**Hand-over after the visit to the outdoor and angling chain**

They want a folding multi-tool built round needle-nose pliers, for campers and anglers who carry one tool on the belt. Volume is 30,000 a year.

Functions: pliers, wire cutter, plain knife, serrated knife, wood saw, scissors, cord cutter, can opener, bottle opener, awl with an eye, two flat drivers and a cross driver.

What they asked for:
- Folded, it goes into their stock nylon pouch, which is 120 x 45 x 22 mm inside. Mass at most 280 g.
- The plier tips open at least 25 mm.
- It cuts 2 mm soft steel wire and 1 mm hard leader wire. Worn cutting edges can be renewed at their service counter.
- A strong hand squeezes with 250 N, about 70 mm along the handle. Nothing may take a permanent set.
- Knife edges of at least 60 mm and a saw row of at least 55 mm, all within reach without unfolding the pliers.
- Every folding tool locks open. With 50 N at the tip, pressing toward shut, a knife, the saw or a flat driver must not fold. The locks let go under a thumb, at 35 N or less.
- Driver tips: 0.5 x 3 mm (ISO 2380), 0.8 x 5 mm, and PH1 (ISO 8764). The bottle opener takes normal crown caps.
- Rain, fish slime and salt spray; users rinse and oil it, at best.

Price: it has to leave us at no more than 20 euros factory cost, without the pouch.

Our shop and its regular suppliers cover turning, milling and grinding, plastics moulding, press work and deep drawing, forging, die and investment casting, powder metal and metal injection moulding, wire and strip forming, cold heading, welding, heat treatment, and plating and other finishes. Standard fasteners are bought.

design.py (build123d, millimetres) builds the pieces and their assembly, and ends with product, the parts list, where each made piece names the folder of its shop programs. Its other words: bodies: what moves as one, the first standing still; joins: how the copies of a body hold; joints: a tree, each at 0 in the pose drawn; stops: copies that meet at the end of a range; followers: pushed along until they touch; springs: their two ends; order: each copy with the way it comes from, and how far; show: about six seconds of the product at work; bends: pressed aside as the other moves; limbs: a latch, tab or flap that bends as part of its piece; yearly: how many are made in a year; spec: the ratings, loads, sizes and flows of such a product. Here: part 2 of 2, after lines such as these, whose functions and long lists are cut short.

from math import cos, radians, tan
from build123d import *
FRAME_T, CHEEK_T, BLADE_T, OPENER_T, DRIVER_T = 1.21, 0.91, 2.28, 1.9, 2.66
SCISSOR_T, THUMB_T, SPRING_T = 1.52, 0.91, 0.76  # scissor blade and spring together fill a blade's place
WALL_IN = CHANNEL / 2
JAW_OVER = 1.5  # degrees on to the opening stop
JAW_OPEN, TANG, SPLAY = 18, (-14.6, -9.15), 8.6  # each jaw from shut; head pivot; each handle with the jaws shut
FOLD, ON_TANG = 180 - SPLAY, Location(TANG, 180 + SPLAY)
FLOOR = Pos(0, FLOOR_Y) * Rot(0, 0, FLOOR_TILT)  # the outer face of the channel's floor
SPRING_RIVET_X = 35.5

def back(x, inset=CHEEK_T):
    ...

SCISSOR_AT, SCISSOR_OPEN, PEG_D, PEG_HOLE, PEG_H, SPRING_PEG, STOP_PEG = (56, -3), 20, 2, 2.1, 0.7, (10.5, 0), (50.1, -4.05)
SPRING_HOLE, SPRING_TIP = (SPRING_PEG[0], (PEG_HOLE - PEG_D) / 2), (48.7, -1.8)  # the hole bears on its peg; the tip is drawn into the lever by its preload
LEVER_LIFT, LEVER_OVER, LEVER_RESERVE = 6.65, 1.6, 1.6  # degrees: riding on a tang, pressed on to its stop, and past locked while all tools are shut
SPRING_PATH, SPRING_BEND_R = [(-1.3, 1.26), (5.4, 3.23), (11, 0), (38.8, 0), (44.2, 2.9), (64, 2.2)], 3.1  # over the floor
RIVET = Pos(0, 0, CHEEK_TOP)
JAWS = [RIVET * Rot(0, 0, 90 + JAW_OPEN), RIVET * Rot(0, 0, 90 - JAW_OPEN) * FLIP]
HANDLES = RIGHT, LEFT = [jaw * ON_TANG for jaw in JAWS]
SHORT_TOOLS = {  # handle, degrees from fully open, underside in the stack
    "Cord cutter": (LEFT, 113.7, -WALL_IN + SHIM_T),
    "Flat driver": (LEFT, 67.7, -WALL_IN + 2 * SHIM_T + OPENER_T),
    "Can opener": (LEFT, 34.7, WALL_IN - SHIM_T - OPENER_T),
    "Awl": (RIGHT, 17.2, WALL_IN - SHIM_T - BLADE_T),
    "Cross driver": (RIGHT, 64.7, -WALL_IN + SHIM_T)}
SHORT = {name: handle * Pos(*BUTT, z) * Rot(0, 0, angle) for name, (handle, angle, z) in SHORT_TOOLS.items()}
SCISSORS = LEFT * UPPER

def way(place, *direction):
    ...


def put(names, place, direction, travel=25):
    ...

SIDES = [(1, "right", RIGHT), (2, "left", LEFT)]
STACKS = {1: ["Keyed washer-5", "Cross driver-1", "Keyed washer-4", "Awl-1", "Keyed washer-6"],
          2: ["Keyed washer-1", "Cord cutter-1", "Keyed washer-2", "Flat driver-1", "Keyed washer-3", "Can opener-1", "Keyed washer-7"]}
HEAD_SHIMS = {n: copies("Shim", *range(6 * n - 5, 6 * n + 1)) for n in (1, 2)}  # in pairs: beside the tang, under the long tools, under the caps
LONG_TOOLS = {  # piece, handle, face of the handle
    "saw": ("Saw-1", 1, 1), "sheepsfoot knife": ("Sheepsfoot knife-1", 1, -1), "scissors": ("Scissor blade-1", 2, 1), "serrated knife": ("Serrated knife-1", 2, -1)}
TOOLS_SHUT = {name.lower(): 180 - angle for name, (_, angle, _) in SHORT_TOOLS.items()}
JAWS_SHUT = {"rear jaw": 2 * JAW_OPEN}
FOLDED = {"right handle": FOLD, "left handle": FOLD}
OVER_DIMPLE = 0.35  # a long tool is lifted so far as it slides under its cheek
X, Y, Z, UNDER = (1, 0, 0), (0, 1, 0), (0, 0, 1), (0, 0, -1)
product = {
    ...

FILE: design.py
    "stops": [
        *[{"joint": "rear jaw", "at": at, "between": ["Jaw-1", "Jaw-2"]} for at in (-JAW_OVER, 2 * JAW_OPEN)],
        *[{"joint": f"{side} handle", "at": at, "between": [f"Frame-{n}", f"Jaw-{n}"]} for n, side, _ in SIDES for at in (0, FOLD)],
        *[{"joint": f"{side} lever", "at": -LEVER_OVER, "between": [f"Lock lever-{n}", f"Frame-{n}"]} for n, side, _ in SIDES],
        *[{"joint": name.lower(), "at": end - angle, "between": [f"{name}-1", f"Lock lever-{n}"]}
          for n, _, h in SIDES for name, (handle, angle, _) in SHORT_TOOLS.items() if handle is h for end in (0, 180)],
        *[{"joint": name, "at": at, "between": [piece, f"{'Right' if face > 0 else 'Left'} cheek-{n}"]} for name, (piece, n, face) in LONG_TOOLS.items() for at in (0, 180)],
        *[{"joint": "scissor lever", "at": at, "between": ["Scissor lever-1", "Scissor blade-1"]} for at in (0, SCISSOR_OPEN)]],

    "bends": [[f"Lever spring-{n}", f"Jaw-{n}"] for n in (1, 2)],
    "springs": [
        *[{"copy": f"Lever spring-{n}", "from": [f"{side} handle", (h * FLOOR * Pos(SPRING_RIVET_X, FRAME_T)).position],
           "to": [f"{side} lever", (h * FLOOR * Pos(0, FRAME_T) * Pos(SPRING_PATH[-1])).position]} for n, side, h in SIDES],
        {"copy": "Scissor spring-1", "from": ["scissors", (SCISSORS * Pos(*SPRING_PEG, SCISSOR_T)).position], "to": ["scissor lever", (SCISSORS * Pos(*SPRING_TIP, SCISSOR_T + SPRING_T / 2)).position]}],

    "order": [
        {"put": ["Jaw-1"]}, put("Jaw-2", RIVET, UNDER), put("Jaw rivet-1", RIVET, UNDER),
        *[put(f"{piece}-{n}", JAWS[n - 1], UNDER) for n in (1, 2) for piece in ("Cutter insert", "Insert screw")],
        {"group": "scissors", "steps": [{"put": ["Scissor blade-1"]}, put("Scissor lever-1", LEFT, Z), put("Scissor rivet-1", LEFT, Z), put("Scissor spring-1", LEFT, Z)]},
        *[{"group": f"{side} handle", "steps": [
            {"put": [f"Frame-{n}"]}, put([f"Right cheek-{n}"], h, Z), put([f"Left cheek-{n}"], h, UNDER),  # these are hardened and blackened before the rest goes in
            put(f"Lever spring-{n}", h, Y), put(f"Spring rivet-{n}", h * FLOOR, Y),
            *[put(copy, SHORT.get(copy[:-2], h * Rot(0, 0, 45)), X) for copy in STACKS[n]], put(f"Butt pivot-{n}", h, Z),  # the stack goes in while the walls are free to spread
            put(f"Butt screw-{2 * n - 1}", h, Z), put(f"Butt screw-{2 * n}", h, UNDER), put(f"Lock lever-{n}", h, (0, -1, 0)), put(f"Lever pin-{n}", h, Z),
            put(HEAD_SHIMS[n][2], h, Z), put(HEAD_SHIMS[n][3], h, UNDER),
            *[{"put": ["@scissors" if name == "scissors" else piece], "path": [way(h, 0, 0, face * OVER_DIMPLE), way(h, 0, -25, 0)]}
              for name, (piece, handle, face) in LONG_TOOLS.items() if handle == n]]} for n, side, h in SIDES],
        *[step for n, side, h in SIDES for step in (
            put(f"@{side} handle", h, X), put(HEAD_SHIMS[n][:2], h, Y), put(f"Head pivot-{n}", h, Z),
            put(HEAD_SHIMS[n][4], h, Z), put(f"Cap-{2 * n - 1}", h, Z), put(HEAD_SHIMS[n][5], h, UNDER), put(f"Cap-{2 * n}", h, UNDER))]],
    "show": [
        {"move": JAWS_SHUT, "seconds": 0.7}, {"move": {"rear jaw": 0}, "seconds": 0.5},
        {"move": {**JAWS_SHUT, **TOOLS_SHUT}, "seconds": 1.3}, {"move": FOLDED, "seconds": 1.7},
        {"move": {"saw": 180, "scissors": 180}, "seconds": 1.3}, {"move": {"scissor lever": SCISSOR_OPEN}, "seconds": 0.5}],
    "spec": {"grams": 249, "size": [None, None, 18], "use": "held, outdoor",
             "loads": [{"joint": "rear jaw", "newtons": 250}, {"on": "Frame-1", "newtons": 250, "way": way(RIGHT, 0, -1, 0), "at": (RIGHT * Pos(*back(70), WALL_IN)).position}]},
}
